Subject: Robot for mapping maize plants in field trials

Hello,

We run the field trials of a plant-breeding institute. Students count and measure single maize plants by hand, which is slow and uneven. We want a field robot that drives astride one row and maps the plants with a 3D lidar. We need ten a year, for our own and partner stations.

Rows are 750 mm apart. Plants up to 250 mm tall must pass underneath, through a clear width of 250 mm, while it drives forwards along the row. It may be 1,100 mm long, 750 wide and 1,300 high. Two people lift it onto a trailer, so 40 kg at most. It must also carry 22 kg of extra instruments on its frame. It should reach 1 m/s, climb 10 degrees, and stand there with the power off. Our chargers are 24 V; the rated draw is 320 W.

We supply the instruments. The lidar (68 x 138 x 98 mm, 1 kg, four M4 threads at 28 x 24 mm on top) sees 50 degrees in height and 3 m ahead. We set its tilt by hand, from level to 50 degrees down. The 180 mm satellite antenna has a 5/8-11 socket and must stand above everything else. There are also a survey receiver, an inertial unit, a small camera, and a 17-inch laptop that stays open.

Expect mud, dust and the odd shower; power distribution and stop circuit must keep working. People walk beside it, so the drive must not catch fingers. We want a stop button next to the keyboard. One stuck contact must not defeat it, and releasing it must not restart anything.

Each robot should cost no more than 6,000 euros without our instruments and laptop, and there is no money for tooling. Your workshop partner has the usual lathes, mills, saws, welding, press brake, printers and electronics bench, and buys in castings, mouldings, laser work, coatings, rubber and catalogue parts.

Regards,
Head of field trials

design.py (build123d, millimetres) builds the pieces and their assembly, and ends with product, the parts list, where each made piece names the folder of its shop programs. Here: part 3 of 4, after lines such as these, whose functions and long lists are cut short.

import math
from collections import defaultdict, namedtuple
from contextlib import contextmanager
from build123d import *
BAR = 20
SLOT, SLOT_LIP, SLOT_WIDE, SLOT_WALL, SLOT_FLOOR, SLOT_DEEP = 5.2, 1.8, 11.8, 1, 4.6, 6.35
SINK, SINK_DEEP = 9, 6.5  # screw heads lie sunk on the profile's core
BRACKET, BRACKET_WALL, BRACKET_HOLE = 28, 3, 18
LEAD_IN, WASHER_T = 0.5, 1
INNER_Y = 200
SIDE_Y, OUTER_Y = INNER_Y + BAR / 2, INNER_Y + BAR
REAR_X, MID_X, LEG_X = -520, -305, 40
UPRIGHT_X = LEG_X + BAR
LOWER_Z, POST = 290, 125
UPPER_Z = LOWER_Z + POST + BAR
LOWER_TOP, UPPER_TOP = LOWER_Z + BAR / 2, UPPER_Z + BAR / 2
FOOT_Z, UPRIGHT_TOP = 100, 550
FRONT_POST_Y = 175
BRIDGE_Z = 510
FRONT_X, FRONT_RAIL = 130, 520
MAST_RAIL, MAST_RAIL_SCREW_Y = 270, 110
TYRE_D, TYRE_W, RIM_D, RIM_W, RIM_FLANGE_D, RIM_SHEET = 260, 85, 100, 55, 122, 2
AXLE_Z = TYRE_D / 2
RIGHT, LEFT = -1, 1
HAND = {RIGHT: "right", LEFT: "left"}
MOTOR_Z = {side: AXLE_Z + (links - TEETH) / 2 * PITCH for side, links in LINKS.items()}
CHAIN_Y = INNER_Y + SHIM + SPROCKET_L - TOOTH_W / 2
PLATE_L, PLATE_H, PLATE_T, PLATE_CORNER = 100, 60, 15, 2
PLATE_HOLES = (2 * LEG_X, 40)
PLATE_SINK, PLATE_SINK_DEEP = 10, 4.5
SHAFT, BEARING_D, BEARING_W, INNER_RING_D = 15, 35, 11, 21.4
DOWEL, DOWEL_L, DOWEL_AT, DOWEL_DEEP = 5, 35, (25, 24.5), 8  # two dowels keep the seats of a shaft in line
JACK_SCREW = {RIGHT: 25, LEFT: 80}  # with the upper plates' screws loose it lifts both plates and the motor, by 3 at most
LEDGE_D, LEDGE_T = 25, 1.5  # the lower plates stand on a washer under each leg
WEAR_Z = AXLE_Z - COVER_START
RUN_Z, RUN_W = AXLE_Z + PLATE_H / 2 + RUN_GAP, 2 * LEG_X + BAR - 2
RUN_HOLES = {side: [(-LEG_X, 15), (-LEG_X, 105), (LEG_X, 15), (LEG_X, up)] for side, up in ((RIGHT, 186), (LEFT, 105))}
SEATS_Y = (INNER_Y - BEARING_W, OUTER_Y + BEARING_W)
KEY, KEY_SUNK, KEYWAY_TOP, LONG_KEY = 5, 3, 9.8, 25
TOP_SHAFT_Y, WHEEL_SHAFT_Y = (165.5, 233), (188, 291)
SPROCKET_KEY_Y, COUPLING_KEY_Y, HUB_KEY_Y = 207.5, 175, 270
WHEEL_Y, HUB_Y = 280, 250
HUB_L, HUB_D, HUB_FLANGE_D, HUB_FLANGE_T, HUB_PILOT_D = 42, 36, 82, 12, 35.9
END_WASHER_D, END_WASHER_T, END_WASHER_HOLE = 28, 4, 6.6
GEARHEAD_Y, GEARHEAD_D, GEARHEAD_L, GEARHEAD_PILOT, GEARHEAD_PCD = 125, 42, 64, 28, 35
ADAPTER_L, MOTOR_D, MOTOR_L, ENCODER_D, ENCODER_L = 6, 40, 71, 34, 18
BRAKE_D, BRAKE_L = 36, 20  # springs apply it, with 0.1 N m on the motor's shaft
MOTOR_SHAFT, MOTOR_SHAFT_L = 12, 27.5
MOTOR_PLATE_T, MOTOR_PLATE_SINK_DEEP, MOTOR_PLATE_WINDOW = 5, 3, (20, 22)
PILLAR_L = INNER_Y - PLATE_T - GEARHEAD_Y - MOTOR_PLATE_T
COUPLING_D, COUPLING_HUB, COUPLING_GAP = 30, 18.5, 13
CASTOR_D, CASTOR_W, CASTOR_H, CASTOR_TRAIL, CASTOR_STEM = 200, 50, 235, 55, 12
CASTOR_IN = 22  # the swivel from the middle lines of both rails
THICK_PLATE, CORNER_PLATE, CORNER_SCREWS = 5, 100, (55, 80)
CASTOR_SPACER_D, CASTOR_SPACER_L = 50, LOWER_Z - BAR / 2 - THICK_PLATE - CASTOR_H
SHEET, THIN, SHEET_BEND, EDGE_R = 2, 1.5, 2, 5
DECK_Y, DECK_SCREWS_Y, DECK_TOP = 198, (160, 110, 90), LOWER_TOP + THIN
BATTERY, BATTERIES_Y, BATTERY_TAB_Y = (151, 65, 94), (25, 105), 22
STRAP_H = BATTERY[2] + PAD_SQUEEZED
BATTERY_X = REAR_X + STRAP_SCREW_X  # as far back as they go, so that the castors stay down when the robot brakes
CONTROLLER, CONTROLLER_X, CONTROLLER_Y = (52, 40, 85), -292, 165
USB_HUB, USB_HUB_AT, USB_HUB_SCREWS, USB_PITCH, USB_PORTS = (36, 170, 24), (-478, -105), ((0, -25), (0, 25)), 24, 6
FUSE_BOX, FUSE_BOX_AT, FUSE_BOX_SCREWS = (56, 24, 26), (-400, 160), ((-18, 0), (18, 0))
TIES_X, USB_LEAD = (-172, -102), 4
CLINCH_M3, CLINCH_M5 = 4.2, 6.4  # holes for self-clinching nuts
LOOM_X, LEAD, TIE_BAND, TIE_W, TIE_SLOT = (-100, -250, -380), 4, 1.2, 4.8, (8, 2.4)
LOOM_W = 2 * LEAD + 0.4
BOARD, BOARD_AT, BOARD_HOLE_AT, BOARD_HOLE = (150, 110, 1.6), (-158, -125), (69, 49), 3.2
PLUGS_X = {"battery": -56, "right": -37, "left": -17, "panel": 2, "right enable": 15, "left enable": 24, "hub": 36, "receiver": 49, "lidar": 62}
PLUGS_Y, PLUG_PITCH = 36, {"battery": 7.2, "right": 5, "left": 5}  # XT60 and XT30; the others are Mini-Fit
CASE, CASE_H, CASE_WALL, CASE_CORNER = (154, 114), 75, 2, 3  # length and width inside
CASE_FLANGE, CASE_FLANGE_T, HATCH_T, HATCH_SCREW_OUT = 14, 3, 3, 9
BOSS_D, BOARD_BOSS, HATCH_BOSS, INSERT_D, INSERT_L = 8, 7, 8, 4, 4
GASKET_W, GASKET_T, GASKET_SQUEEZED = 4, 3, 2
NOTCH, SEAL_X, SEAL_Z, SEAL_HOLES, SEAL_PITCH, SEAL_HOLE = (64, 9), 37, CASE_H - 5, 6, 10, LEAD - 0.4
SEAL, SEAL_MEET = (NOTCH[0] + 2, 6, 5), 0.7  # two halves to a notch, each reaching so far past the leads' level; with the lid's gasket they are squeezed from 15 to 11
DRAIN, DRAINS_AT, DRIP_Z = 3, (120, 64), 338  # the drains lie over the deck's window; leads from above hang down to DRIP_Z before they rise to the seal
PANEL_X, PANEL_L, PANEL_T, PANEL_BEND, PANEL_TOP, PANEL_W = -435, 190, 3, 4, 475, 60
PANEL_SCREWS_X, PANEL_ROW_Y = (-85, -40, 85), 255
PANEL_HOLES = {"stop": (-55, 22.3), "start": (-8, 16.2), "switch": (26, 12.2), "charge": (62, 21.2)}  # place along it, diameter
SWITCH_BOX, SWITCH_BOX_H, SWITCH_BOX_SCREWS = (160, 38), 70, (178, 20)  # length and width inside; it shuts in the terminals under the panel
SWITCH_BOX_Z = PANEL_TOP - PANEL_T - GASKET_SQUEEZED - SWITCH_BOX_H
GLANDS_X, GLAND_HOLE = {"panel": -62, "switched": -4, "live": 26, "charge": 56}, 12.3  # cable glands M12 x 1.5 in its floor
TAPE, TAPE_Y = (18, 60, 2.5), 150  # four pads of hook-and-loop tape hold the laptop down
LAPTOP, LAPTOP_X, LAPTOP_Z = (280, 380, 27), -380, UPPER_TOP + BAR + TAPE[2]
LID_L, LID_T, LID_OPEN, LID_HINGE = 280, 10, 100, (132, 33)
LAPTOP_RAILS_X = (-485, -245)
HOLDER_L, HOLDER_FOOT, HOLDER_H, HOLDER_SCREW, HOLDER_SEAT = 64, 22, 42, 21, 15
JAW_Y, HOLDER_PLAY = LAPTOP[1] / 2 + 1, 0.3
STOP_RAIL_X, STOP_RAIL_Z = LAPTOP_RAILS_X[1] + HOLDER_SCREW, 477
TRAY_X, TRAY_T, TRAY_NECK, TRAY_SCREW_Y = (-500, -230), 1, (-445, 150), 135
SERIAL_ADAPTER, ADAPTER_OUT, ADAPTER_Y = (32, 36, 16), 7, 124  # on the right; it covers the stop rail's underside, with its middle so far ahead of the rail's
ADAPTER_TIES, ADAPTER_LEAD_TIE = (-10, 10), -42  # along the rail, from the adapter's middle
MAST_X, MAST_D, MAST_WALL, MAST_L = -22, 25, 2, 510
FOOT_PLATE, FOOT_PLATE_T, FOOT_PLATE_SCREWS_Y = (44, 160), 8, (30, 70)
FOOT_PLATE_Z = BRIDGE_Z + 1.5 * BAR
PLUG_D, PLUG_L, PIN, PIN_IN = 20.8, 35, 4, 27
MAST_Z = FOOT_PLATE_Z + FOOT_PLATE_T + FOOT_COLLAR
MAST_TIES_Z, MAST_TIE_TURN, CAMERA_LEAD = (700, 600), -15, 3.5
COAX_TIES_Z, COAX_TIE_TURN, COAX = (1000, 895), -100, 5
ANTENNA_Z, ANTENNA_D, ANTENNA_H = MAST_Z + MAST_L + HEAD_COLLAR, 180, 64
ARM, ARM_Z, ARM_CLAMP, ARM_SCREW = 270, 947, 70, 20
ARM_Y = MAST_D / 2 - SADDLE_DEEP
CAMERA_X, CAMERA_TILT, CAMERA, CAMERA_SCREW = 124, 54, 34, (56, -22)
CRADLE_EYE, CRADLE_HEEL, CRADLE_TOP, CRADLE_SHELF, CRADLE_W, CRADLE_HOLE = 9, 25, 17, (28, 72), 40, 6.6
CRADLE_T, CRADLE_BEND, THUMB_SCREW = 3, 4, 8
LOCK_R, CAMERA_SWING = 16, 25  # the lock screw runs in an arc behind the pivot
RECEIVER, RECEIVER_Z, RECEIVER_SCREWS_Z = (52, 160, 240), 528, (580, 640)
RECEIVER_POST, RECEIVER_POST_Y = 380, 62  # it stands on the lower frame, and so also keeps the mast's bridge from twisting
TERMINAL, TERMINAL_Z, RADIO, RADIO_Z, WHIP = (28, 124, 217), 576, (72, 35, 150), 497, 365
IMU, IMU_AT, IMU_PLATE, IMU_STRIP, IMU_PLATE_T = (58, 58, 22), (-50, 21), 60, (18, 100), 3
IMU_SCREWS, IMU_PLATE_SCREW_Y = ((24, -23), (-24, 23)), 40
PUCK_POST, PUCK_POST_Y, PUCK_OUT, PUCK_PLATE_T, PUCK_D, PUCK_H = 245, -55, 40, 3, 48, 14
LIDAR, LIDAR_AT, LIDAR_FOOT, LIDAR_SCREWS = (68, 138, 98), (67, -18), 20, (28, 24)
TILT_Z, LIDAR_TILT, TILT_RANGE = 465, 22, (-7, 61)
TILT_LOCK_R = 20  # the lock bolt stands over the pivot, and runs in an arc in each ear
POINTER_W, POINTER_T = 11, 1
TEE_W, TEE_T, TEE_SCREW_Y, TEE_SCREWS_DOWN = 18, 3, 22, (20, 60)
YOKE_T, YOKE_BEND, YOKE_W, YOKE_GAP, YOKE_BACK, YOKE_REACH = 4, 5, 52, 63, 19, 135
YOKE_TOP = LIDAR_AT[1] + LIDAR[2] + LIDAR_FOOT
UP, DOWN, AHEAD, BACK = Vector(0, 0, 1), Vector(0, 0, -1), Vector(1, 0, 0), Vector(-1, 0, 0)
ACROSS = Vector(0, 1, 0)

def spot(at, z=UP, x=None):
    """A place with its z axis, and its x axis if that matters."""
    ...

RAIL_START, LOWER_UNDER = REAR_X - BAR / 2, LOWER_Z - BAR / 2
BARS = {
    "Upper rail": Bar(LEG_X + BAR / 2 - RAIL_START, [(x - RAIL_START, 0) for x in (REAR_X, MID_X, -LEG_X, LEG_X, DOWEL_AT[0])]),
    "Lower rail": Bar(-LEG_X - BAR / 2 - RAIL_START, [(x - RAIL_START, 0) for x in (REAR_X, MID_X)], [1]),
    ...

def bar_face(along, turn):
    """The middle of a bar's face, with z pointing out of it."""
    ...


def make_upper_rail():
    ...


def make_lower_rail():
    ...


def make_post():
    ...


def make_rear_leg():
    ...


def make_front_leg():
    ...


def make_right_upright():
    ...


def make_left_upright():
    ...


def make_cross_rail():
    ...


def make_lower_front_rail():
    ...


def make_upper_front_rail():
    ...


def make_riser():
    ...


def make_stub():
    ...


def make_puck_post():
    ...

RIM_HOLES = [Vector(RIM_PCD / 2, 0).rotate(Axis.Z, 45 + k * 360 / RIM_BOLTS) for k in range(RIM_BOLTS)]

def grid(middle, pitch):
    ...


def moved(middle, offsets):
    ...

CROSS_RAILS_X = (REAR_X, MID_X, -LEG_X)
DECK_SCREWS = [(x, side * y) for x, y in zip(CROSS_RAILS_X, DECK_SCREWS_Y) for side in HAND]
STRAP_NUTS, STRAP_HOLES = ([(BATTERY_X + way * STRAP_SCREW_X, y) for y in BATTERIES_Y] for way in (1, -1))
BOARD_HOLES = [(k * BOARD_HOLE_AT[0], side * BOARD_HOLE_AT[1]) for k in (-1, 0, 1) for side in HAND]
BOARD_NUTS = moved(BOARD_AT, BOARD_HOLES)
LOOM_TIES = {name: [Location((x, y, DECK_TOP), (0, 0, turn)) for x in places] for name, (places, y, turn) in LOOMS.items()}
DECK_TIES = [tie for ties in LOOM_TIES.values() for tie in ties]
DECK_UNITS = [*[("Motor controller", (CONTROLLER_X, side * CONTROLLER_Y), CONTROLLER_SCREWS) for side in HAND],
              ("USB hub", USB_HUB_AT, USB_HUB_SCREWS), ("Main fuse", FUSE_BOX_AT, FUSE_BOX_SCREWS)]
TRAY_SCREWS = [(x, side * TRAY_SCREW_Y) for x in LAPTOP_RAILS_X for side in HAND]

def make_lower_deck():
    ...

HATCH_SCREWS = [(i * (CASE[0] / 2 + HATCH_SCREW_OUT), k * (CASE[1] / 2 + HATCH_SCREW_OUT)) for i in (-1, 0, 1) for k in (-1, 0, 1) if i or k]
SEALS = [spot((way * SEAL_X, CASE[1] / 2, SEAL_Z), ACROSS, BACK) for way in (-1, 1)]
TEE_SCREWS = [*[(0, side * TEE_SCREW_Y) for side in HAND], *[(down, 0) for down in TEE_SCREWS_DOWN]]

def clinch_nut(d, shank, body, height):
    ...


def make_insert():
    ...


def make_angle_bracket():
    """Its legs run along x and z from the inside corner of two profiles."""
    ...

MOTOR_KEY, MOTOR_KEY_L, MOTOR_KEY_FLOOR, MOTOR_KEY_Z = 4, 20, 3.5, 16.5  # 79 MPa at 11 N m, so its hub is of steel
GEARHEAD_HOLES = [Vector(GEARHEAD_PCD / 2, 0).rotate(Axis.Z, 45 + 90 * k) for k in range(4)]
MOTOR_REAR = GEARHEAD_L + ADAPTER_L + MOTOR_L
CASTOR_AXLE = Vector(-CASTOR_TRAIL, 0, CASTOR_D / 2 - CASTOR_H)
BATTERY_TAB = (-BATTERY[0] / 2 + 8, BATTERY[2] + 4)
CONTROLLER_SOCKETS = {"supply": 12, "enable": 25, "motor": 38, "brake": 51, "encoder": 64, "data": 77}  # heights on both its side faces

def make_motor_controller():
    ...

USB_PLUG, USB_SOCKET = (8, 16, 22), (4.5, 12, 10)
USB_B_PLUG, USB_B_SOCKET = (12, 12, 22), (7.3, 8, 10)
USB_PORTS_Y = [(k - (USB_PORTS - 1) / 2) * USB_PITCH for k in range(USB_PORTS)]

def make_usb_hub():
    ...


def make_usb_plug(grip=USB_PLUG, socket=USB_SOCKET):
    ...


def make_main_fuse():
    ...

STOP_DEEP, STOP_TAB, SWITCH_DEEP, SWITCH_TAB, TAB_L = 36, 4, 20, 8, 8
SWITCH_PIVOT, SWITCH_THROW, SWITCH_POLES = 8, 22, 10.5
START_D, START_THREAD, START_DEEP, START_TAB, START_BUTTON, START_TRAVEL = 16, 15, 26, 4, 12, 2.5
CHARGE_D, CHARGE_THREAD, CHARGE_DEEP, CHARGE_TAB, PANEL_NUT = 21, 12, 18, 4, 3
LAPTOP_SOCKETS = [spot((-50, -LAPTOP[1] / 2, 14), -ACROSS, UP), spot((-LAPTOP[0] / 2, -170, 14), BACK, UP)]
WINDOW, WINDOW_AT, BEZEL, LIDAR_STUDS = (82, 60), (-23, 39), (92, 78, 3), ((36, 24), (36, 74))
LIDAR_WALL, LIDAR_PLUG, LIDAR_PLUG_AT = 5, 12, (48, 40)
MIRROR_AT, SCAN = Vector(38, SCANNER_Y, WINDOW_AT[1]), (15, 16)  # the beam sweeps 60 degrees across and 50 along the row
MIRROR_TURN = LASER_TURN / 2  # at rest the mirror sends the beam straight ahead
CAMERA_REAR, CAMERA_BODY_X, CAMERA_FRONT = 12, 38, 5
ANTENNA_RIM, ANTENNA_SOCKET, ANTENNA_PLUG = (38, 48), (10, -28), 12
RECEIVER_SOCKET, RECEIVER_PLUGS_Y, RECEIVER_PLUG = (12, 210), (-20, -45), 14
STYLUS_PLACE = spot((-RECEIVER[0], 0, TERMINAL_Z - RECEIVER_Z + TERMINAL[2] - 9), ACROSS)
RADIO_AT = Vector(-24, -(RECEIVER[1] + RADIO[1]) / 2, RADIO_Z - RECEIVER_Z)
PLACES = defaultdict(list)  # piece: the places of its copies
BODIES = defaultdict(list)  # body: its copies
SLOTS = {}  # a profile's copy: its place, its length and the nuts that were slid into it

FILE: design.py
JOINS, STEPS = [], [[]]


def copy(piece, place, body="frame"):
    PLACES[piece].append(place)
    BODIES[body].append(name := f"{piece}-{len(PLACES[piece])}")
    return name


def put(names, way=None, travel=40):
    """A step: the copies come from that way, or along a list of moves that leads from their place outward."""
    how = {"path": way} if isinstance(way, list) else {"from": way, "travel": travel} if way else {}
    STEPS[-1].append({"put": names, **how})
    return names


def fit(piece, place, way=None, travel=40, body="frame"):
    return put([copy(piece, place, body)], way, travel)[0]


@contextmanager
def aside(name, way=None, travel=40):
    """What is fitted inside is built as a group, which then goes in as one."""
    STEPS.append([])
    yield
    steps = STEPS.pop()
    STEPS[-1].append({"group": name, "steps": steps})
    put(["@" + name], way, travel)


def fit_bar(piece, start, along, face, way=None, travel=40):
    """A profile goes in with its slot nuts, which are slid in from its end beforehand."""
    place, length = spot(start, along, face), BARS[piece].length
    name = copy(piece, place)
    with aside(name + " with nuts", way, travel):
        put([name])
        SLOTS[name] = (place, length, put([], -along, length + BAR))
    return name


def screws(piece, places, body="frame", onward=None):
    """Screws of one size that go in the same way; onward: the move that takes them on out of the frame."""
    out, length = Plane(places[0]).z_dir, int(piece.rpartition("x")[2]) + 2
    return put([copy(piece, place, body) for place in places], [out * (length + SINK_DEEP), onward] if onward else out, length)


def slot_nut(at, out):
    """The nut under that point of a profile's face."""
    seat = Vector(at) - out * SLOT_LIP
    for place, length, nuts in SLOTS.values():
        local = Plane(place).to_local_coords(seat)
        if max(abs(local.X), abs(local.Y)) < BAR / 2 and 0 < local.Z < length:
            inward = Plane(place).z_dir * (1 if local.Z < length / 2 else -1)
            return nuts.append(copy("Slot nut", spot(seat, out, inward)))
    raise ValueError(f"no profile at {at}")


def slot_screws(piece, points, out, grip, onward=None, washer=None):
    """Screws through a piece of that grip into slot nuts; the points lie on the profile's face, and the tips end 5 to 5.5 under it."""
    for at in points:
        slot_nut(at, out)
    if washer:
        put([copy(washer, spot(Vector(at) + out * grip, out)) for at in points], out, SINK_DEEP + 2)
        grip += WASHER_T
    return screws(piece, [spot(Vector(at) + out * grip, out) for at in points], onward=onward)


def sunk_faces(name, holes):
    return [Plane(SLOTS[name][0] * bar_face(*BARS[name.rpartition("-")[0]].sunk[k])) for k in holes]


def end_screws(name, *holes, onward=None):
    """Through the sunk holes of a profile into the threads of what butts against it."""
    screws("Cap screw M5x25", [spot(face.origin - face.z_dir * SINK_DEEP, face.z_dir) for face in sunk_faces(name, holes)], onward=onward)


def cross_screws(name, *holes):
    """Through the sunk holes of a profile into the slots of those that it lies on."""
    faces = sunk_faces(name, holes)
    slot_screws("Cap screw M5x20", [face.origin - face.z_dir * BAR for face in faces], faces[0].z_dir, BAR - SINK_DEEP, washer="Small washer")


def bracket(corner, one, other, onward=None):
    corner = Vector(corner)
    fit("Angle bracket", spot(corner, other, one), (one + other).normalized(), 20)
    for leg, out in ((one, other), (other, one)):
        slot_screws("Button screw M5x8", [corner + leg * BRACKET_HOLE], out, BRACKET_WALL, onward)


def tie_on(piece, place, *hosts):
    STEPS[-1].append({"put": [tie := copy(piece, place)], "in_place": "tied"})
    JOINS.extend([tie, host, "tie"] for host in hosts)


def end_caps(name, ends=(0, 1)):
    place, length, _ = SLOTS[name]
    for end in ends:
        cap = place * Location((0, 0, end * length), (180 * (1 - end), 0, 0))
        JOINS.append([fit("End cap", cap, Plane(cap).z_dir, 10), name, "press"])


def build_side(side, way):
    y = side * SIDE_Y
    with aside(f"{HAND[side]} side frame", way):
        lower = fit_bar("Lower rail", (RAIL_START, y, LOWER_Z), AHEAD, DOWN)
        for x in (REAR_X, MID_X):
            fit_bar("Post", (x, y, LOWER_TOP), UP, AHEAD, UP)
        end_screws(lower, 0, 1)
        end_screws(fit_bar("Rear leg", (-LEG_X, y, FOOT_Z), UP, AHEAD, AHEAD), 0)
        upper = fit_bar("Upper rail", (RAIL_START, y, UPPER_Z), AHEAD, UP, UP)
        fit_bar("Front leg", (LEG_X, y, FOOT_Z), UP, AHEAD, AHEAD)
        end_screws(upper, 0, 1, 2, 3)
        fit_bar("Riser", (-LEG_X, y, UPPER_TOP), UP, AHEAD, UP)
        bracket((-LEG_X + BAR / 2, y, UPPER_TOP), AHEAD, UP)
        post = fit_bar(f"{HAND[side].title()} upright", (UPRIGHT_X, y, FOOT_Z), UP, AHEAD, AHEAD)
        cross_screws(post, 0, 1)
        fit_bar("Stub", (UPRIGHT_X + BAR / 2, y, BRIDGE_Z), AHEAD, UP, AHEAD)
        end_screws(post, 2)
        bracket((UPRIGHT_X + BAR / 2, y, BRIDGE_Z + BAR / 2), AHEAD, UP)
    return post


def build_frame():
    with aside("front frame"):
        lower = fit_bar("Lower front rail", (UPRIGHT_X, -INNER_Y, LOWER_Z), ACROSS, DOWN)
        for side in HAND:
            fit_bar("Post", (UPRIGHT_X, side * FRONT_POST_Y, LOWER_TOP), UP, AHEAD, UP)
        end_screws(lower, 0, 1)
        upper = fit_bar("Upper front rail", (UPRIGHT_X, -INNER_Y, UPPER_Z), ACROSS, UP, UP)
        end_screws(upper, 0, 1)
        post = fit_bar("Puck post", (UPRIGHT_X, PUCK_POST_Y, UPPER_TOP), UP, AHEAD, UP)
        end_screws(upper, 2, onward=AHEAD * 40)
        fit_bar("Stub", (UPRIGHT_X + BAR / 2, PUCK_POST_Y, BRIDGE_Z), AHEAD, UP, AHEAD)  # props the post against the sensor rail
        end_screws(post, 0)
    for side in HAND:
        end_screws(build_side(side, ACROSS * side), 3, 4)
    for x in CROSS_RAILS_X[::-1]:
        fit_bar("Cross rail", (x, -INNER_Y, LOWER_Z), ACROSS, UP, DOWN)
        for side in HAND if x != REAR_X else ():
            bracket((x - BAR / 2, side * INNER_Y, LOWER_Z), BACK, -ACROSS * side)


def swivel(side):
    return Vector(REAR_X + CASTOR_IN, side * (SIDE_Y - CASTOR_IN), CASTOR_H)


def build_castor(side):
    corner, inward = Vector(REAR_X, side * SIDE_Y, LOWER_UNDER), -ACROSS * side
    with aside(f"{HAND[side]} castor seat", DOWN):
        fit("Castor plate", spot(corner + DOWN * THICK_PLATE, UP, AHEAD if side == RIGHT else inward))
        fit("Castor spacer", spot(swivel(side) + UP * CASTOR_SPACER_L, DOWN), DOWN)
        screws("Cap screw M12x20", [spot(swivel(side) + UP * (CASTOR_SPACER_L + THICK_PLATE))])
    slot_screws("Button screw M5x10", [corner + way * out for way in (AHEAD, inward) for out in CORNER_SCREWS], DOWN, THICK_PLATE)
    head, axle = spot(swivel(side), UP, AHEAD), spot(swivel(side) + CASTOR_AXLE, ACROSS)
    wheel = f"{HAND[side]} castor wheel"
    put([copy("Castor head", head), copy("Castor fork", head, f"{HAND[side]} castor"), copy("Castor rim", axle, wheel), copy("Castor tyre", axle, wheel)], DOWN, 30)


HUB_PORTS = {name: port for port, name in enumerate(("laptop", "right", "inertial unit", "adapter", "camera", "left"))}
USB_PLUGS = [Vector(USB_HUB_AT[0], USB_HUB_AT[1] + y, DECK_TOP + USB_HUB[2]) for y in USB_PORTS_Y]
CASE_PLACE = Pos(*BOARD_AT, DECK_TOP)


def build_lower_deck():
    with aside("lower deck", UP, 260):
        deck = fit("Lower deck", Pos(0, 0, LOWER_TOP))
        for piece, places in (("Clinch nut M5", STRAP_NUTS), ("Clinch nut M3", BOARD_NUTS)):
            for name in put([copy(piece, spot((*at, LOWER_TOP), DOWN)) for at in places], DOWN, 15):
                JOINS.append([name, deck, "press"])
        for piece, at, holes in DECK_UNITS:
            fit(piece, Pos(*at, DECK_TOP), UP)
            screws("Button screw M4x8", [spot((*p, LOWER_TOP), DOWN) for p in moved(at, holes)])
        plugs = {"laptop": "USB B plug", "camera": "USB plug"}
        for name in put([copy(plugs.get(device, "White USB plug"), Pos(USB_PLUGS[port])) for device, port in HUB_PORTS.items()], UP, 15):
            JOINS.append([name, "USB hub-1", "press"])  # plugged in, and held by the socket's springs
        lid = CASE_PLACE * Pos(0, 0, CASE_H + GASKET_SQUEEZED)
        with aside("board case", UP):
            tub = fit("Board case", CASE_PLACE)
            JOINS.extend([name, tub, "press"] for name in put([copy("Insert", lid * Pos(*at, 0)) for at in HATCH_SCREWS], UP, 10))  # pressed in hot
            JOINS.extend([name, tub, "glue"] for name in put([copy("Lead seal", CASE_PLACE * notch * Pos(0, SEAL_MEET)) for notch in SEALS], UP, 20))
        fit("Supply board", CASE_PLACE * Pos(0, 0, BOARD_BOSS), UP, CASE_H)
        screws("Button screw M3x12", [CASE_PLACE * Pos(*at, BOARD_BOSS + BOARD[2]) for at in BOARD_HOLES], onward=UP * CASE_H)
        with aside("hatch lid", UP):
            hatch = fit("Hatch lid", lid)
            gasket = fit("Lid gasket", lid * Pos(0, 0, -GASKET_T), DOWN)
            JOINS.append([gasket, hatch, "glue"])
            JOINS.extend([name, gasket, "glue"] for name in put([copy("Lead seal", CASE_PLACE * notch * Rot(0, 0, 180) * Pos(0, SEAL_MEET)) for notch in SEALS], DOWN, 20))
        screws("Button screw M3x8", [lid * Pos(*at, HATCH_T) for at in HATCH_SCREWS])
    slot_screws("Button screw M5x8", [(*at, LOWER_TOP) for at in DECK_SCREWS], UP, THIN, washer="Washer")


def key_place(floor, along):
    return Location((floor, 0, along), (0, 90, 0))


def bearing_plate(name, middle, out):
    """A plate on the legs' face, with its dowel pressed in; gives the screw points."""
    lower = middle.Z < LOWER_Z
    face = spot(middle, out, (DOWN if lower else UP).cross(out))
    dowel = face * Pos(*DOWEL_AT, DOWEL_DEEP - DOWEL_L)
    if lower or dowel.position.X < 0:
        with aside(name, out, 70):
            plate = fit("Bearing plate", face)
            JOINS.append([fit("Dowel", dowel, -out, 15), plate, "press"])
    else:  # the jack pin takes this dowel's place
        fit("Bearing plate", face, out, 70)
    return [(face * Pos(*at, 0)).position for at in grid((0, 0), PLATE_HOLES)]

def build_drive(side):
    hand, out = HAND[side], ACROSS * side
    wheel, motor = f"{hand} wheel", f"{hand} motor"
    low, top = spot((0, 0, AXLE_Z), out, AHEAD), spot((0, 0, MOTOR_Z[side]), out, BACK)  # z counts outward from the middle plane
    outward, inward = (lambda y: Pos(0, 0, y)), (lambda y: Location((0, 0, y), (180, 0, 0)))
    key_floor, grip = SHAFT / 2 - KEY_SUNK, PLATE_T - PLATE_SINK_DEEP
    feet = [spot((way * LEG_X, side * SIDE_Y, FOOT_Z), DOWN) for way in (-1, 1)]
    put([copy("Ledge washer", foot) for foot in feet], DOWN, 10)
    screws("Button screw M5x10", [foot * outward(LEDGE_T) for foot in feet])
    for leg, inside in (("Rear leg", AHEAD), ("Front leg", BACK)):
        foot = Vector(0, side * SIDE_Y, WEAR_Z) - inside * (LEG_X - BAR / 2)
        JOINS.append([fit(f"{hand.title()} wear strip", spot(foot, UP, inside), [inside * 10, out * 40]), f"{leg}-{list(HAND).index(side) + 1}", "snap"])
    for axis, body, piece in ((low, wheel, "Wheel shaft"), (top, motor, "Top shaft")):
        slot_screws("Cap screw M5x16", bearing_plate(f"{body} outer plate", axis.position + out * OUTER_Y, out), out, grip)
        with aside(f"{body} shaft", -out, 110):  # pressed together on the bench; in the frame everything slides together by hand
            shaft = fit(piece, axis, body=body)
            fit("Short key", axis * key_place(key_floor, SPROCKET_KEY_Y), Plane(axis).x_dir, 10, body)
            fit("Sprocket", axis * inward(CHAIN_Y), -out, 60, body)
            fit("Shim ring", axis * outward(INNER_Y), -out, 50, body)
            for seat in (axis * inward(INNER_Y), axis * outward(OUTER_Y)):
                _, race = put([copy("Bearing outer ring", seat), copy("Bearing inner ring", seat, body)], Plane(seat).z_dir, 80)
                JOINS.append([race, shaft, "press"])
    STEPS[-1].append({"put": [copy(f"{hand.title()} chain", spot((0, side * CHAIN_Y, AXLE_Z), ACROSS, UP))], "in_place": "threaded"})
    for z, way in ((AXLE_Z, BACK), (MOTOR_Z[side], AHEAD)):  # between the two guards the sheet covers close the chain's runs
        fit("Nip guard", spot((0, side * SIDE_Y, z), ACROSS, way), [-out * 70, AHEAD * 150])
    fit("Lower chain cover", spot((0, side * SIDE_Y, AXLE_Z), ACROSS, AHEAD), -out)
    if side == LEFT:
        fit("Upper chain cover", spot((0, SIDE_Y, MOTOR_Z[side]), ACROSS, BACK), -out)
    fit("Jack pin", spot((DOWEL_AT[0], side * SIDE_Y, MOTOR_Z[side] + DOWEL_AT[1]), out, UP), -out)
    screws(f"Cap screw M5x{JACK_SCREW[side]}", [spot((DOWEL_AT[0], side * SIDE_Y, UPPER_TOP - SINK_DEEP))])
    slot_screws("Cap screw M5x16", bearing_plate(f"{wheel} inner plate", low.position + out * INNER_Y, -out), -out, grip, AHEAD * 150)
    points = bearing_plate(f"{motor} inner plate", top.position + out * INNER_Y, -out)
    for way, inner in ((out, False), (-out, True)):  # the inner cover and its screws come from below, between the rails
        foot = Vector(0, side * SIDE_Y, RUN_Z) + way * (BAR / 2)
        fit(f"{hand.title()} run cover", spot(foot + way * (SHEET / 2), -ACROSS, AHEAD), [way * 70, DOWN * 300] if inner else way, 70)
        slot_screws("Button screw M5x8", [foot + AHEAD * x + UP * up for x, up in RUN_HOLES[side]], way, SHEET, (way + DOWN) * 150 if inner else None, "Washer")

    fit("Coupling key", top * key_place(key_floor, COUPLING_KEY_Y), BACK, 10, motor)
    fit("Coupling shaft hub", top * inward(TOP_SHAFT_Y[0]), -out, 25, motor)
    put([copy("Set screw", spot((top * Pos(key_floor + KEY + 5, 0, TOP_SHAFT_Y[0] + COUPLING_HUB / 2)).position, BACK), motor)], BACK, 10)
    fit("Coupling spider", top * outward(GEARHEAD_Y + MOTOR_SHAFT_L), -out, 20, motor)
    face = top * outward(GEARHEAD_Y)
    with aside(f"{hand} gear motor", [-out * 25, BACK * 20 + UP * 200]):
        put([*[copy(piece, face) for piece in ("Gearhead", "Motor flange", "Motor", "Motor band", "Motor brake", "Encoder")], copy("Motor shaft", face, motor)])
        plate = fit("Motor plate", face, out)
        screws("Button screw M4x12", [face * Pos(at + UP * MOTOR_PLATE_T) for at in GEARHEAD_HOLES])
        fit("Motor key", face * key_place(MOTOR_KEY_FLOOR, MOTOR_KEY_Z), BACK, 10, motor)
        fit("Coupling motor hub", face * outward(MOTOR_SHAFT_L), out, 25, motor)
        put([copy("Set screw", spot((face * Pos(MOTOR_KEY_FLOOR + MOTOR_KEY + 5, 0, MOTOR_SHAFT_L - COUPLING_HUB / 2)).position, BACK), motor)], BACK, 10)
        for pillar in put([copy("Pillar", spot(at - out * (PLATE_T + PILLAR_L), out)) for at in points], out, 10):
            JOINS.append([pillar, plate, "press"])
    slot_screws("Cap screw M5x80", points, -out, INNER_Y - GEARHEAD_Y)

    fit("Wheel spacer", low * outward(SEATS_Y[1]), out, 70, wheel)
    fit("Long key", low * key_place(key_floor, HUB_KEY_Y), AHEAD, 10, wheel)
    fit("Wheel hub", low * outward(HUB_Y), out, 50, wheel)
    fit("End washer", low * outward(HUB_Y + HUB_L), out, 20, wheel)
    screws("Cap screw M6x16", [low * outward(HUB_Y + HUB_L + END_WASHER_T)], wheel)
    put([copy(piece, low * outward(WHEEL_Y), wheel) for piece in ("Rim", "Tyre")], out, 80)
    screws("Cap screw M8x16", [low * Pos(at + UP * (WHEEL_Y + RIM_SHEET)) for at in RIM_HOLES], wheel)


ON_PANEL = {name: Vector(PANEL_X + x, PANEL_ROW_Y, PANEL_TOP) for name, (x, _) in PANEL_HOLES.items()}
SWITCH_BOX_AT = Vector(PANEL_X, PANEL_ROW_Y, SWITCH_BOX_Z)
GLANDS = {name: SWITCH_BOX_AT + AHEAD * x for name, x in GLANDS_X.items()}


def build_supply():
    for which, y in zip(("inner", "outer"), BATTERIES_Y):
        place = Pos(BATTERY_X, y, DECK_TOP)
        fit("Battery", place * Rot(0, 0, 180), UP, 200)
        with aside(f"{which} battery strap", UP, 200):
            strap = fit("Battery strap", place)
            JOINS.append([fit("Foam pad", place * Pos(0, 0, STRAP_H), DOWN), strap, "glue"])
    screws("Button screw M5x6", [spot((*at, DECK_TOP + SHEET)) for at in STRAP_NUTS])
    slot_screws("Button screw M5x10", [(*at, LOWER_TOP) for at in STRAP_HOLES], UP, THIN + SHEET, washer="Washer")
    stop, start, switch, charge = (Pos(at) for at in ON_PANEL.values())
    under = Pos(PANEL_X, PANEL_ROW_Y, PANEL_TOP - PANEL_T)
    with aside("switch panel", ACROSS):
        panel = fit("Switch panel", Pos(PANEL_X, 0, 0))
        put([copy("Start body", start), copy("Start button", start, "start button")], UP, 50)
        fit("Start nut", start * Pos(0, 0, -PANEL_T - PANEL_NUT), DOWN, 45)
        fit("Charge socket", charge, UP, 50)
        fit("Charge nut", charge * Pos(0, 0, -PANEL_T - PANEL_NUT), DOWN, 45)
        put([copy("Stop body", stop), copy("Stop head", stop, "stop head")], UP, 50)
        fit("Stop nut", stop * Pos(0, 0, -PANEL_T - 6), DOWN, 45)
        put([copy("Main switch", switch * Pos(0, 0, -PANEL_T)), copy("Switch lever", switch * Pos(0, 0, -PANEL_T), "switch lever")], DOWN, 35)
        fit("Switch nut", switch, UP, 30)
        JOINS.append([fit("Box gasket", under * Pos(0, 0, -GASKET_T), DOWN, 50), panel, "glue"])
    slot_screws("Button screw M5x8", [(PANEL_X + x, OUTER_Y, UPPER_Z) for x in PANEL_SCREWS_X], ACROSS, PANEL_T)
    bosses = [under * Pos(*at, 0) for at in grid((0, 0), SWITCH_BOX_SCREWS)]
    with aside("switch box", DOWN, 60):
        box = fit("Switch box", Pos(SWITCH_BOX_AT))
        JOINS.extend([name, box, "press"] for name in put([copy("Insert", boss) for boss in bosses], UP, 10))  # pressed in hot
        seats = [spot(at, DOWN, AHEAD) for at in GLANDS.values()]
        for seat in seats:
            put([copy(f"Gland {piece}", seat) for piece in ("body", "seal", "dome nut")], DOWN, 15)
        put([copy("Gland locknut", seat) for seat in seats], UP, SWITCH_BOX_H)
    screws("Button screw M3x8", [boss * Pos(0, 0, PANEL_T) for boss in bosses])


LID_AXIS = Vector(LAPTOP_X + LID_HINGE[0], 0, LAPTOP_Z + LID_HINGE[1])
LAPTOP_PLUGS = [Pos(LAPTOP_X, 0, LAPTOP_Z) * socket for socket in LAPTOP_SOCKETS]
ADAPTER_RAIL = Vector(STOP_RAIL_X, RIGHT * ADAPTER_Y, STOP_RAIL_Z)
ADAPTER_AT = ADAPTER_RAIL + (ADAPTER_OUT, 0, -BAR / 2)


def build_laptop():
    fit_bar("Cross rail", (REAR_X, -INNER_Y, UPPER_Z), ACROSS, UP, UP)
    for side in HAND:
        bracket((REAR_X + BAR / 2, side * INNER_Y, UPPER_Z), AHEAD, -ACROSS * side, (AHEAD - ACROSS * side + UP) * 120)
    with aside("upper deck", UP):
        fit("Upper deck", Pos(0, 0, UPPER_TOP - TRAY_T))
        rails = [fit_bar("Top rail", (x, -OUTER_Y, UPPER_TOP + BAR / 2), ACROSS, UP, UP) for x in LAPTOP_RAILS_X]
        slot_screws("Button screw M5x6", [(*at, UPPER_TOP) for at in TRAY_SCREWS], DOWN, TRAY_T)
    for rail, x in zip(rails, LAPTOP_RAILS_X):
        cross_screws(rail, 0, 1)
        for side in HAND:
            at = Vector(x, side * SIDE_Y, UPPER_TOP)
            fit("Laptop holder", spot(at, UP, AHEAD * side), UP)
            slot_screws("Button screw M5x20", [at + AHEAD * way * HOLDER_SCREW for way in (-1, 1)], UP, HOLDER_SEAT)
            tape = fit("Tape pad", Pos(x, side * TAPE_Y, LAPTOP_Z), UP)
            JOINS.extend([tape, other, "glue"] for other in (rail, "Laptop base-1"))  # a half is stuck to each, and the halves peel apart
        end_caps(rail, (0,) if x == LAPTOP_RAILS_X[0] else (0, 1))  # the switch panel covers the fourth end
    with aside("stop rail", UP):
        rail = fit_bar("Stop rail", (STOP_RAIL_X, -JAW_Y, STOP_RAIL_Z), ACROSS, UP)
        adapter = fit("Serial adapter", spot(ADAPTER_AT, DOWN, AHEAD), DOWN)
        JOINS.append([adapter, rail, "glue"])  # its adhesive pad keeps it from sliding, and two ties carry it
        for along in ADAPTER_TIES:
            tie_on("Adapter tie", Pos(ADAPTER_RAIL + ACROSS * along), rail, adapter)
    for side in HAND:
        screws("Button screw M5x20", [spot((STOP_RAIL_X, side * INNER_Y, STOP_RAIL_Z), ACROSS * side)])
    base = Pos(LAPTOP_X, 0, LAPTOP_Z)
    lid = Location(LID_AXIS, (0, LID_OPEN - 180, 0)) * Rot(180, 0, 0)
    put([*[copy(piece, base) for piece in ("Laptop base", "Laptop deck", "Laptop keys")], *[copy(piece, lid, "lid") for piece in ("Laptop lid", "Laptop screen")]], UP, 100)
    for piece, place in zip(("White USB plug", "USB plug"), LAPTOP_PLUGS):
        JOINS.append([fit(piece, place, Plane(place).z_dir, 15), "Laptop base-1", "press"])  # plugged in


RECEIVER_AT = Vector(-LEG_X - 1.5 * BAR, 0, RECEIVER_Z)
IMU_Z = BRIDGE_Z - BAR / 2 - IMU_PLATE_T
CAMERA_PLACE = Location((CAMERA_X, ARM_Y, ARM_Z), (0, CAMERA_TILT, 0))


def build_mast():
    """Gives the camera's lock screw."""
    with aside("bridge", UP, 260):
        bridge = fit_bar("Top rail", (-LEG_X, -OUTER_Y, BRIDGE_Z), ACROSS, UP)
        rail = fit_bar("Mast rail", (-LEG_X, -MAST_RAIL / 2, BRIDGE_Z + BAR), ACROSS, UP, UP)
        cross_screws(rail, 0, 1)
        end_caps(bridge)
        end_caps(rail)
        with aside("inertial unit", DOWN):
            fit("IMU plate", Pos(*IMU_AT, IMU_Z))
            fit("Inertial unit", spot((*IMU_AT, IMU_Z), DOWN, AHEAD), DOWN)
            screws("Button screw M3x8", [spot((*at, IMU_Z + IMU_PLATE_T)) for at in moved(IMU_AT, IMU_SCREWS)])
        slot_screws("Button screw M5x8", [(-LEG_X, IMU_AT[1] + side * IMU_PLATE_SCREW_Y, BRIDGE_Z - BAR / 2) for side in HAND], DOWN, IMU_PLATE_T)
        post = fit_bar("Receiver post", (-LEG_X - BAR, RECEIVER_POST_Y, LOWER_UNDER), UP, AHEAD, BACK)
        cross_screws(post, 1, 2)
        put([*[copy(piece, Pos(RECEIVER_AT)) for piece in ("Receiver", "Terminal", "Radio")], copy("Stylus", Pos(RECEIVER_AT) * STYLUS_PLACE),
             copy("Whip", Pos(RECEIVER_AT + RADIO_AT + UP * RADIO[2]))], BACK)
        end_screws(post, 3, 4)
    end_screws(bridge, 0, 1)
    cross_screws(post, 0)
    with aside("mast", UP):
        mast = fit("Mast", Pos(MAST_X, 0, MAST_Z))
        for piece, z, out in (("Mast foot", MAST_Z, DOWN), ("Mast head", MAST_Z + MAST_L, UP)):
            plug = fit(piece, spot((MAST_X, 0, z), out, AHEAD), out, 45)
            pin = fit("Spring pin", spot(Vector(MAST_X, -12, z) - out * PIN_IN, -ACROSS), -ACROSS, 30)
            JOINS.extend([[pin, plug, "press"], [plug, mast, "glue"]])  # retaining compound takes up the play
        fit("Mast plate", Pos(-LEG_X, 0, FOOT_PLATE_Z), DOWN)
        screws("Cap screw M8x20", [spot((MAST_X, 0, FOOT_PLATE_Z), DOWN)])
    slot_screws("Button screw M5x14", [(-LEG_X, side * y, FOOT_PLATE_Z) for y in FOOT_PLATE_SCREWS_Y for side in HAND], UP, FOOT_PLATE_T, washer="Washer")
    start, beside = MAST_X - ARM_CLAMP / 2, ARM_Y + BAR / 2
    fit_bar("Sensor arm", (start, beside, ARM_Z), AHEAD, ACROSS, ACROSS)
    clamp = fit_bar("Arm clamp", (start, -beside, ARM_Z), AHEAD, -ACROSS, -ACROSS)
    slot_screws("Cap screw M5x40", [(MAST_X + way * ARM_SCREW, ARM_Y, ARM_Z) for way in (-1, 1)], -ACROSS, 2 * ARM_Y + BAR)
    end_caps(clamp)
    with aside("camera", -ACROSS):
        fit("Camera cradle", CAMERA_PLACE, body="camera")
        put([copy(piece, CAMERA_PLACE, "camera") for piece in ("Camera body", "Camera back")], Plane(CAMERA_PLACE).z_dir)
        knob = CAMERA_PLACE * Location((*CAMERA_SCREW, CRADLE_TOP - CRADLE_T), (180, 0, 0))
        fit("Thumb screw", knob, Plane(knob).z_dir, 10, "camera")
    _, lock = slot_screws("Button screw M5x8", [CAMERA_PLACE.position, CAMERA_PLACE.position + BACK * LOCK_R], -ACROSS, CRADLE_T)
    put([copy(piece, Pos(MAST_X, 0, ANTENNA_Z)) for piece in ("Antenna base", "Antenna boards", "Radome")], UP)
    return lock


TILT_PLACE = Location((FRONT_X, 0, TILT_Z), (0, LIDAR_TILT, 0))
LIDAR_PLACE = TILT_PLACE * Pos(LIDAR_AT[0], 0, LIDAR_AT[1])
SCANNER_PLACE = LIDAR_PLACE * Pos(MIRROR_AT)
MIRROR_PLACE = SCANNER_PLACE * Rot(0, 0, MIRROR_TURN)
PUCK_AT = Vector(UPRIGHT_X + PUCK_OUT, PUCK_POST_Y, UPPER_TOP + PUCK_POST + PUCK_PLATE_T)


def build_front():
    """Gives the lidar's lock bolt."""
    top = Vector(UPRIGHT_X, PUCK_POST_Y, UPPER_TOP + PUCK_POST)
    plate = fit("Puck plate", Pos(top), UP)
    screws("Button screw M5x10", [spot(top + UP * PUCK_PLATE_T)])
    JOINS.append([fit("Puck antenna", Pos(PUCK_AT), UP), plate, "magnet"])
    with aside("sensor rail and hanger", AHEAD):
        rail = fit_bar("Sensor rail", (FRONT_X, -FRONT_RAIL / 2, BRIDGE_Z), ACROSS, AHEAD)
        end_caps(rail)
        fit_bar("Hanger", (FRONT_X, 0, BRIDGE_Z - BAR / 2), DOWN, ACROSS, DOWN)
        tee = spot((FRONT_X - BAR / 2, 0, BRIDGE_Z), BACK, DOWN)
        fit("Hanger plate", tee, BACK)
        slot_screws("Button screw M5x8", [(tee * Pos(*at, 0)).position for at in TEE_SCREWS], BACK, TEE_T)
        end_screws(rail, 3)
    end_screws(rail, 0, 1, 2)
    with aside("lidar", AHEAD, 80):
        lamps = [copy("Lidar lamp", LIDAR_PLACE * spot((LIDAR[0] - BEZEL[2], *at), AHEAD), "lidar") for at in LIDAR_STUDS]
        scanner = [copy("Scanner", SCANNER_PLACE, "lidar"), copy("Gimbal", MIRROR_PLACE, "scan across"), copy("Mirror", MIRROR_PLACE, "scan along")]
        put([*[copy(f"Lidar {piece}", LIDAR_PLACE, "lidar") for piece in ("housing", "window", "board", "bench", "lens")], *lamps, *scanner])
        fit("Lidar bracket", TILT_PLACE, Plane(TILT_PLACE).z_dir, body="lidar")
        screws("Button screw M4x12", [TILT_PLACE * Pos(*at, YOKE_TOP + YOKE_T) for at in grid((LIDAR_AT[0] + LIDAR[0] / 2, 0), LIDAR_SCREWS)], "lidar")
    ear, bolts = YOKE_GAP / 2 + YOKE_T, [Vector(FRONT_X, 0, TILT_Z + up) for up in (0, TILT_LOCK_R)]
    put([copy("Tilt spacer", spot(at + ACROSS * side * BAR / 2, ACROSS * side)) for at in bolts for side in HAND], DOWN, 130)
    for side in HAND:
        fit("Tilt pointer", spot(bolts[0] + ACROSS * side * ear, ACROSS * side, UP), ACROSS * side, 20)
    _, lock = screws("Cap screw M5x80", [spot(at - ACROSS * (ear + POINTER_T), -ACROSS) for at in bolts])
    put([copy("Lock nut", spot(at + ACROSS * (ear + POINTER_T), ACROSS, AHEAD)) for at in bolts], ACROSS, 20)  # the clamp holds 30 N m, and the lidar's weight asks 1.2
    return lock


POST_TIE = spot((-LEG_X - BAR, RECEIVER_POST_Y, 428), -ACROSS, UP)


def tie_leads():
    ties = [*[("Cable tie", Pos(x, -SIDE_Y, LOWER_Z), "Lower rail-1") for x in TIES_X], ("Cable tie", POST_TIE, "Receiver post-1"),
            *[("Mast tie", Location((MAST_X, 0, z), (0, 0, MAST_TIE_TURN)), "Mast-1") for z in MAST_TIES_Z],
            *[("Coax tie", Location((MAST_X, 0, z), (0, 0, COAX_TIE_TURN)), "Mast-1") for z in COAX_TIES_Z],
            ("Adapter lead tie", spot(ADAPTER_RAIL + ACROSS * ADAPTER_LEAD_TIE, DOWN, -ACROSS), "Stop rail-1"),
            *[("Loom tie", place, "Lower deck-1") for place in DECK_TIES]]
    for tie in ties:
        tie_on(*tie)


def bare(steps):
    """The steps, less the groups of profiles that take no nut."""
    empty = {"@" + s["group"]: s["steps"][0]["put"] for s in steps if "group" in s and s["steps"][-1]["put"] == []}
    kept = [s for s in steps if "@" + s.get("group", "") not in empty]
    return [{**s, "steps": bare(s["steps"])} if "group" in s else {**s, "put": empty.get(s["put"][0], s["put"])} for s in kept]


build_frame()
build_lower_deck()
for hand in HAND:
    build_castor(hand)
for hand in (LEFT, RIGHT):
    build_drive(hand)
build_supply()
build_laptop()
CAMERA_LOCK = build_mast()
LIDAR_LOCK = build_front()
tie_leads()

# ---------------------------------------------------------------- leads

RED_LEAD, BLACK_LEAD, GREY_LEAD, WHITE_LEAD = "red plastic", "black rubber", "#b9bcc4 plastic", "white plastic"
FREE_SPAN = 90  # a lead from a tilting sensor hangs free for so far at least
TIGHT = 14  # the radius of the bends in the looms


def lead(d, finish, *corners, bend=40, body="frame"):
    """A lead that rounds the corners of its way, with that radius where there is room; it starts on that body."""
    points = [Vector(corner) for corner in corners]
    runs = [end - start for start, end in zip(points, points[1:])]
    room = [run.length * (0.5 if 0 < k < len(runs) - 1 else 0.85) for k, run in enumerate(runs)]
    marks = [(points[0], runs[0])]
    for k, corner in enumerate(points[1:-1]):
        come, go = runs[k].normalized(), runs[k + 1].normalized()
        cut = min(bend * math.tan(math.radians(come.get_angle(go)) / 2), room[k], room[k + 1])
        if (corner - come * cut - marks[-1][0]).length > 1:
            marks.append((corner - come * cut, come))
        marks.append((corner + go * cut, go))
    marks.append((points[-1], runs[-1]))
    while body != "frame" and (marks[1][0] - points[0]).length < FREE_SPAN:
        del marks[1]
    return {"d": d, "finish": finish, "through": [["frame" if k else body, at, way.normalized()] for k, (at, way) in enumerate(marks)]}


def leaving(place, length):
    """The first two corners of a lead that leaves a plug along its z axis."""
    return place.position, (place * Pos(0, 0, length)).position


def to_hub(name, over=30):
    top = USB_PLUGS[HUB_PORTS[name]] + UP * USB_PLUG[2]
    return top + Vector(40, 0, over), top + UP * over, top


def in_loom(name, lane, first=0, last=-1):
    """The corners before and after a loom's ties, toward the rear; lanes 0 and 1 lie on the deck, and 2 and 3 on them."""
    across, high = (lane % 2 - 0.5) * LOOM_W / 2, (lane // 2 + 0.5) * LOOM_W / 2
    return [(LOOM_TIES[name][k] * Pos(way * (TIGHT + TIE_W), across, high)).position for k, way in ((first, 1), (last, -1))]


def on_lane(name, lane, x):
    """Where a lead joins or leaves a loom that runs along x."""
    _, y, z = in_loom(name, lane)[0]
    return Vector(x, y, z)


def on_mast(d, ties_z, turn):
    """The corners over and under the ties that hold a lead to the mast."""
    return [Vector(MAST_X, 0, z) + Vector(MAST_D / 2 + d / 2 + 0.1, 0).rotate(Axis.Z, turn) for z in (max(ties_z) + TIGHT, min(ties_z) - TIGHT)]


BOARD_LEADS = [(name, way) for name in PLUGS_X for way in ((-1, 1) if name in PLUG_PITCH else (0,))]
SEAL_HOLES_X = [way * SEAL_X + (k - (SEAL_HOLES - 1) / 2) * SEAL_PITCH for way in (-1, 1) for k in range(SEAL_HOLES)]


def from_board(name, way, y):
    """The corners from a plug's minus (-1) or plus (1), or from its middle, up and out through the seal as far as that y."""
    pin, hole, z = PLUGS_X[name] + way * PLUG_PITCH.get(name, 0) / 2, SEAL_HOLES_X[BOARD_LEADS.index((name, way))], SEAL_Z
    corners = (pin, PLUGS_Y, BOARD_BOSS + BOARD[2] + LEAD), (pin, PLUGS_Y, z / 2), (hole, PLUGS_Y, z), (hole, y - BOARD_AT[1], z)
    return [CASE_PLACE.position + corner for corner in corners]


def drip_loop(name, y):
    """The corners from a plug out through the seal, down past the lid's edge, on to that y, and up again."""
    corners = from_board(name, 0, BOARD_AT[1] + CASE[1] / 2 + SEAL[2] + TIGHT)
    x, near, _ = corners[-1]
    return [*corners, (x, near, DRIP_Z), (x, y, DRIP_Z), (x, y, DECK_TOP + CASE_H)]


def board_to_loom(name, way, loom, lane):
    corners = from_board(name, way, on_lane(loom, lane, 0).Y)
    return [*corners, on_lane(loom, lane, corners[-1].X)]


def to_controller(side, socket, y, shift=0):
    """The last two corners of a lead that comes from that y."""
    x, z = CONTROLLER_X + shift, DECK_TOP + CONTROLLER_SOCKETS[socket]
    return (x, y, z), (x, side * (CONTROLLER_Y - CONTROLLER[1] / 2 + 2), z)


def to_panel(lane, gland, tab=None, x=None, drop=38):
    """The corners from the panel's loom, at that x or the gland's, out to so far under the switch box, and up through the gland to a tab."""
    at = GLANDS[gland]
    start = on_lane("panel", lane, x or at.X)
    return start, Vector(start.X, start.Y, at.Z - drop), at + DOWN * drop, at + UP * 10, *((tab + DOWN * 8, tab) if tab else ())


def switch_tabs(pole):
    """The rear and the front tab of the main switch's battery pole (1), or of its pole in the stop circuit (-1)."""
    return [ON_PANEL["switch"] + (way * SWITCH_TAB, pole * SWITCH_POLES / 2, -PANEL_T - SWITCH_DEEP - TAB_L) for way in (-1, 1)]


def across_deck(lane):
    """The corners of the way in front of the batteries, from their loom to the panel's."""
    return [on_lane(loom, lane, in_loom("across", lane)[0].X) for loom in ("battery", "panel")]


def battery_leads():
    x, z = BATTERY_X - BATTERY_TAB[0], DECK_TOP + BATTERY_TAB[1]
    minus, link, other, plus = (Vector(x, y + side * BATTERY_TAB_Y, z) for y in BATTERIES_Y for side in HAND)
    fuse, half, out = Vector(*FUSE_BOX_AT, DECK_TOP + FUSE_BOX[2] / 2), AHEAD * FUSE_BOX[0] / 2, AHEAD * 16
    switched, live = switch_tabs(1)
    charge_plus, charge_minus = (ON_PANEL["charge"] + (way * CHARGE_TAB, 0, -CHARGE_DEEP - TAB_L) for way in (-1, 1))
    (into, after), (joins, _) = in_loom("panel", 2, -1), in_loom("across", 2)
    return [
        lead(LEAD, BLACK_LEAD, link, link + out, other + out, other),
        lead(LEAD, BLACK_LEAD, *board_to_loom("battery", -1, "battery", 0), on_lane("battery", 0, x + out.X), minus + out, minus, bend=TIGHT),
        lead(LEAD, RED_LEAD, plus, plus + out, (x + out.X, fuse.Y, fuse.Z), fuse + half, bend=TIGHT),
        lead(LEAD, RED_LEAD, fuse - half, fuse - half - out, into, *to_panel(2, "live", live, after.X, 55), bend=TIGHT),
        lead(LEAD, RED_LEAD, *board_to_loom("battery", 1, "battery", 3), *across_deck(3), *to_panel(3, "switched", switched), bend=TIGHT),
        lead(LEAD, RED_LEAD, live, live + DOWN * 16, (charge_plus.X, charge_plus.Y, live.Z - 16), charge_plus),
        lead(LEAD, BLACK_LEAD, minus, (joins.X, minus.Y, z), joins, across_deck(2)[1], *to_panel(2, "charge", charge_minus), bend=TIGHT),
    ]


def panel_leads():
    """One lead of six cores, which part in the switch box: two for each contact of the stop button, and two for the start button.

    The main switch's second pole is linked in series with the first contact."""
    way = [*board_to_loom("panel", 0, "battery", 1), *across_deck(1), *to_panel(1, "panel")]
    fork, (linked, fed) = way[-1], switch_tabs(-1)
    stop = [ON_PANEL["stop"] + (*at, -STOP_DEEP - TAB_L) for at in grid((0, 0), (2 * STOP_TAB, 2 * STOP_TAB))]
    first = stop.pop(2)
    tabs = [fed, *stop, *[ON_PANEL["start"] + (side * START_TAB, 0, -START_DEEP - TAB_L) for side in HAND]]
    return [lead(LEAD, GREY_LEAD, *way, bend=TIGHT),
            *[lead(1.5, BLACK_LEAD, fork, fork + UP * 5, (tab.X, tab.Y, fork.Z + 11), tab, bend=5) for tab in tabs],
            lead(1.5, BLACK_LEAD, first, first + DOWN * 6, (linked.X, linked.Y, first.Z - 6), linked, bend=5)]


def drive_leads(side):
    hand, z, plug_x, rear = HAND[side], MOTOR_Z[side], -MOTOR_D / 2 - 4, GEARHEAD_Y - MOTOR_REAR
    near, far, drop = (0, 1, 36) if side == RIGHT else (1, 0, 16)  # the lanes, as seen from the controller; the right leads drop behind the left
    from_motor = (("motor", 4, rear + 11, near, BLACK_LEAD), ("motor", -4, rear + 5, far, RED_LEAD),
                  ("brake", 0, rear - BRAKE_L / 2, near + 2, BLACK_LEAD), ("encoder", 0, rear - BRAKE_L - ENCODER_L / 2, far + 2, GREY_LEAD))
    from_supply = (("supply", -1, hand, far + 2, BLACK_LEAD), ("supply", 1, hand, near + 2, RED_LEAD), ("enable", 0, f"{hand} enable", far, GREY_LEAD))
    leads = []
    for k, (socket, shift, y, lane, finish) in enumerate(from_motor):
        x, end = plug_x - drop - 5 * k, in_loom(f"{hand} motor", lane)[1]
        leads.append(lead(LEAD, finish, (plug_x, side * y, z), (x, side * y, z), on_lane(f"{hand} motor", lane, x), end, *to_controller(side, socket, end.Y + side * 30, shift), bend=TIGHT))
    for socket, way, plug, lane, finish in from_supply:
        end = in_loom(hand, lane)[1]
        leads.append(lead(LEAD, finish, *board_to_loom(plug, way, hand, lane), end, *to_controller(side, socket, end.Y + side * (12 if way else -8), 4 * way), bend=TIGHT))
    tied = in_loom("rear data", 0) if side == RIGHT else [(-310, 0, 350), *in_loom("data", 3, -1)]
    return [*leads, lead(USB_LEAD, GREY_LEAD, *to_controller(side, "data", side * 115)[::-1], *tied, *to_hub(hand), bend=TIGHT)]


def board_leads():
    receiver = RECEIVER_AT + (-RECEIVER[0] / 2, RECEIVER_PLUGS_Y[0], -RECEIVER_PLUG)
    lidar = LIDAR_PLACE * spot((-LIDAR_PLUG, *LIDAR_PLUG_AT), BACK)
    hub = Vector(USB_HUB_AT[0] + USB_HUB[0] / 2, -35, DECK_TOP + USB_HUB[2] / 2)
    on_post = [(POST_TIE * Pos(way * 25, 0, BAR / 2 + LEAD / 2 + 0.1)).position for way in (1, -1)]
    return [
        lead(LEAD, BLACK_LEAD, *drip_loop("receiver", receiver.Y), receiver + DOWN * 50, receiver, bend=TIGHT),
        lead(LEAD, BLACK_LEAD, *board_to_loom("hub", 0, "data", 1), in_loom("data", 1)[1], hub + AHEAD * 25, hub, bend=TIGHT),
        lead(LEAD, BLACK_LEAD, *leaving(lidar, 24), (158, 100, 478), (100, 140, 478), (80, 150, 550), (30, 150, 545), (5, 140, 462), (-36, 42, 460),
             *on_post, *drip_loop("lidar", 0)[::-1], bend=18, body="lidar"),
    ]

def data_leads():
    white, black = (place * Pos(0, 0, USB_PLUG[2]) for place in LAPTOP_PLUGS)
    lidar = LIDAR_PLACE * spot((-LIDAR_PLUG, -LIDAR_PLUG_AT[0], LIDAR_PLUG_AT[1]), BACK)
    camera = CAMERA_PLACE * spot((CAMERA_REAR + 7, CAMERA_SCREW[1], CRADLE_TOP + 2), DOWN)
    receiver = RECEIVER_AT + (-RECEIVER[0] / 2, RECEIVER_PLUGS_Y[1], -RECEIVER_PLUG)
    adapter, imu = ADAPTER_AT + DOWN * SERIAL_ADAPTER[2] / 2, Vector(IMU_AT[0], IMU_AT[1] - IMU[1] / 2, IMU_Z - IMU[2] / 2)
    on_rail = [(x, -SIDE_Y, LOWER_TOP + USB_LEAD / 2 + 0.1) for x in (-76, -250)]
    tied = [ADAPTER_RAIL + (0, ADAPTER_LEAD_TIE + along, -(BAR + USB_LEAD) / 2 - 0.1) for along in (6, -18)]
    outlet = Vector(STOP_RAIL_X, adapter.Y - SERIAL_ADAPTER[1] / 2, adapter.Z)
    return [
        lead(USB_LEAD, WHITE_LEAD, *leaving(white, 26), (-468, -238, 450), (-476, -228, 388), *to_hub("laptop", 40)[1:]),
        lead(USB_LEAD, BLACK_LEAD, *leaving(lidar, 24), (158, -100, 478), (100, -125, 480), (30, -130, 466), (-56, -176, 460), (-56, -176, 400), (-56, -176, 312), *on_rail, (-280, -192, 306), (-450, -192, 310),
             (-478, -234, 312), (-545, -234, 268), (-622, -226, 350), (-585, -170, black.position.Z), black.position, bend=70, body="lidar"),
        lead(USB_LEAD, GREY_LEAD, receiver, receiver + DOWN * 60, adapter + AHEAD * 70, adapter + AHEAD * SERIAL_ADAPTER[0] / 2),
        lead(USB_LEAD, GREY_LEAD, outlet, outlet - ACROSS * 4, *tied, (-214, -184, 412), (-220, -210, 406), (-194, -206, 346), (-146, -206, 321),
             (-100, -206, 327), (-66, -206, 331), (-66, -85, 318), on_lane("data", 0, -66), on_lane("data", 0, LOOM_X[0]), *in_loom("data", 0, -1), *to_hub("adapter"), bend=70),
        lead(USB_LEAD, WHITE_LEAD, imu, imu - ACROSS * 50, (-60, -100, 440), (-62, -160, 352), (-62, -213, 348), (-135, -213, 338), (-172, -213, 361), (-194, -213, 410),
             (-186, -150, 412), (-300, -93, 412), *in_loom("rear data", 1), *to_hub("inertial unit"), bend=70),
        lead(CAMERA_LEAD, BLACK_LEAD, *leaving(camera, 32), (70, -12, 812), *on_mast(CAMERA_LEAD, MAST_TIES_Z, MAST_TIE_TURN), (12, -14, 550), (8, -30, 455),
             (-52, -50, 428), on_lane("data", 2, -56), *in_loom("data", 2, -1), *to_hub("camera"), body="camera"),
    ]


def antenna_leads():
    disc = Vector(MAST_X + ANTENNA_SOCKET[0], ANTENNA_SOCKET[1], ANTENNA_Z - ANTENNA_PLUG)
    receiver = RECEIVER_AT + (10, RECEIVER_SOCKET[0], RECEIVER_SOCKET[1] - 8)
    whip, radio = (spot(RECEIVER_AT + RADIO_AT + at, AHEAD) for at in ((8, 0, RADIO[2] + 12), (RADIO[0] / 2, 8, RADIO[2] - 20)))
    imu = Vector(IMU_AT[0] + IMU[0] / 2, IMU_AT[1], IMU_Z - IMU[2] / 2)
    puck = PUCK_AT + (-PUCK_D / 2, 0, 6)
    over, under = (on_mast(COAX, [z], COAX_TIE_TURN) for z in COAX_TIES_Z)
    return [
        lead(COAX, BLACK_LEAD, disc, disc + DOWN * 14, *over, (MAST_X, -32, ARM_Z + 16), (MAST_X, -32, ARM_Z - 16), *under, (-40, -20, 840), (-48, -28, 675),
             (receiver.X, receiver.Y, 675), receiver, bend=60),
        lead(2.5, BLACK_LEAD, puck, puck + BACK * 40, (4, -22, 660), (20, -4, 540), (20, imu.Y, imu.Z), imu),
        lead(2.5, BLACK_LEAD, *leaving(whip, 44), (-44, -66, 604), (-21, -18, 560), (-17, -18, 646), (-56, -62, 662), (-82, -100, 672), (-80, -102, 698),
             (-52, -60, 701), (-20, -20, 676), (-10, -36, 615), *leaving(radio, 26)[::-1]),
    ]


CABLES = [*battery_leads(), *panel_leads(), *drive_leads(RIGHT), *drive_leads(LEFT), *board_leads(), *data_leads(), *antenna_leads()]

if __name__ == "__main__":
    def copies(piece, shape):
        return [place * shape for place in PLACES[piece]]

    assembly = Compound(children=[
        *copies("Lower front rail", make_lower_front_rail()),  # Lower front rail
        *copies("Post", make_post()),  # Post
        *copies("Upper front rail", make_upper_front_rail()),  # Upper front rail
        *copies("Puck post", make_puck_post()),  # Puck post
        *copies("Lower rail", make_lower_rail()),  # Lower rail
        *copies("Rear leg", make_rear_leg()),  # Rear leg
        *copies("Upper rail", make_upper_rail()),  # Upper rail
        *copies("Front leg", make_front_leg()),  # Front leg
        *copies("Riser", make_riser()),  # Riser
        *copies("Angle bracket", make_angle_bracket()),  # Angle bracket
        *copies("Right upright", make_right_upright()),  # Right upright
        *copies("Stub", make_stub()),  # Stub
        *copies("Left upright", make_left_upright()),  # Left upright
        *copies("Cross rail", make_cross_rail()),  # Cross rail
        *copies("Lower deck", make_lower_deck()),  # Lower deck
        *copies("Clinch nut M5", clinch_nut(5, CLINCH_M5, 8.7, 2)),  # Clinch nut M5
        *copies("Clinch nut M3", clinch_nut(3, CLINCH_M3, 6.3, 1.5)),  # Clinch nut M3
        *copies("Insert", make_insert()),  # Insert
        *copies("Motor controller", make_motor_controller()),  # Motor controller
        *copies("USB hub", make_usb_hub()),  # USB hub
        *copies("Main fuse", make_main_fuse()),  # Main fuse
        *copies("USB plug", make_usb_plug()),  # USB plug
        *copies("USB B plug", make_usb_plug(USB_B_PLUG, USB_B_SOCKET)),  # USB B plug
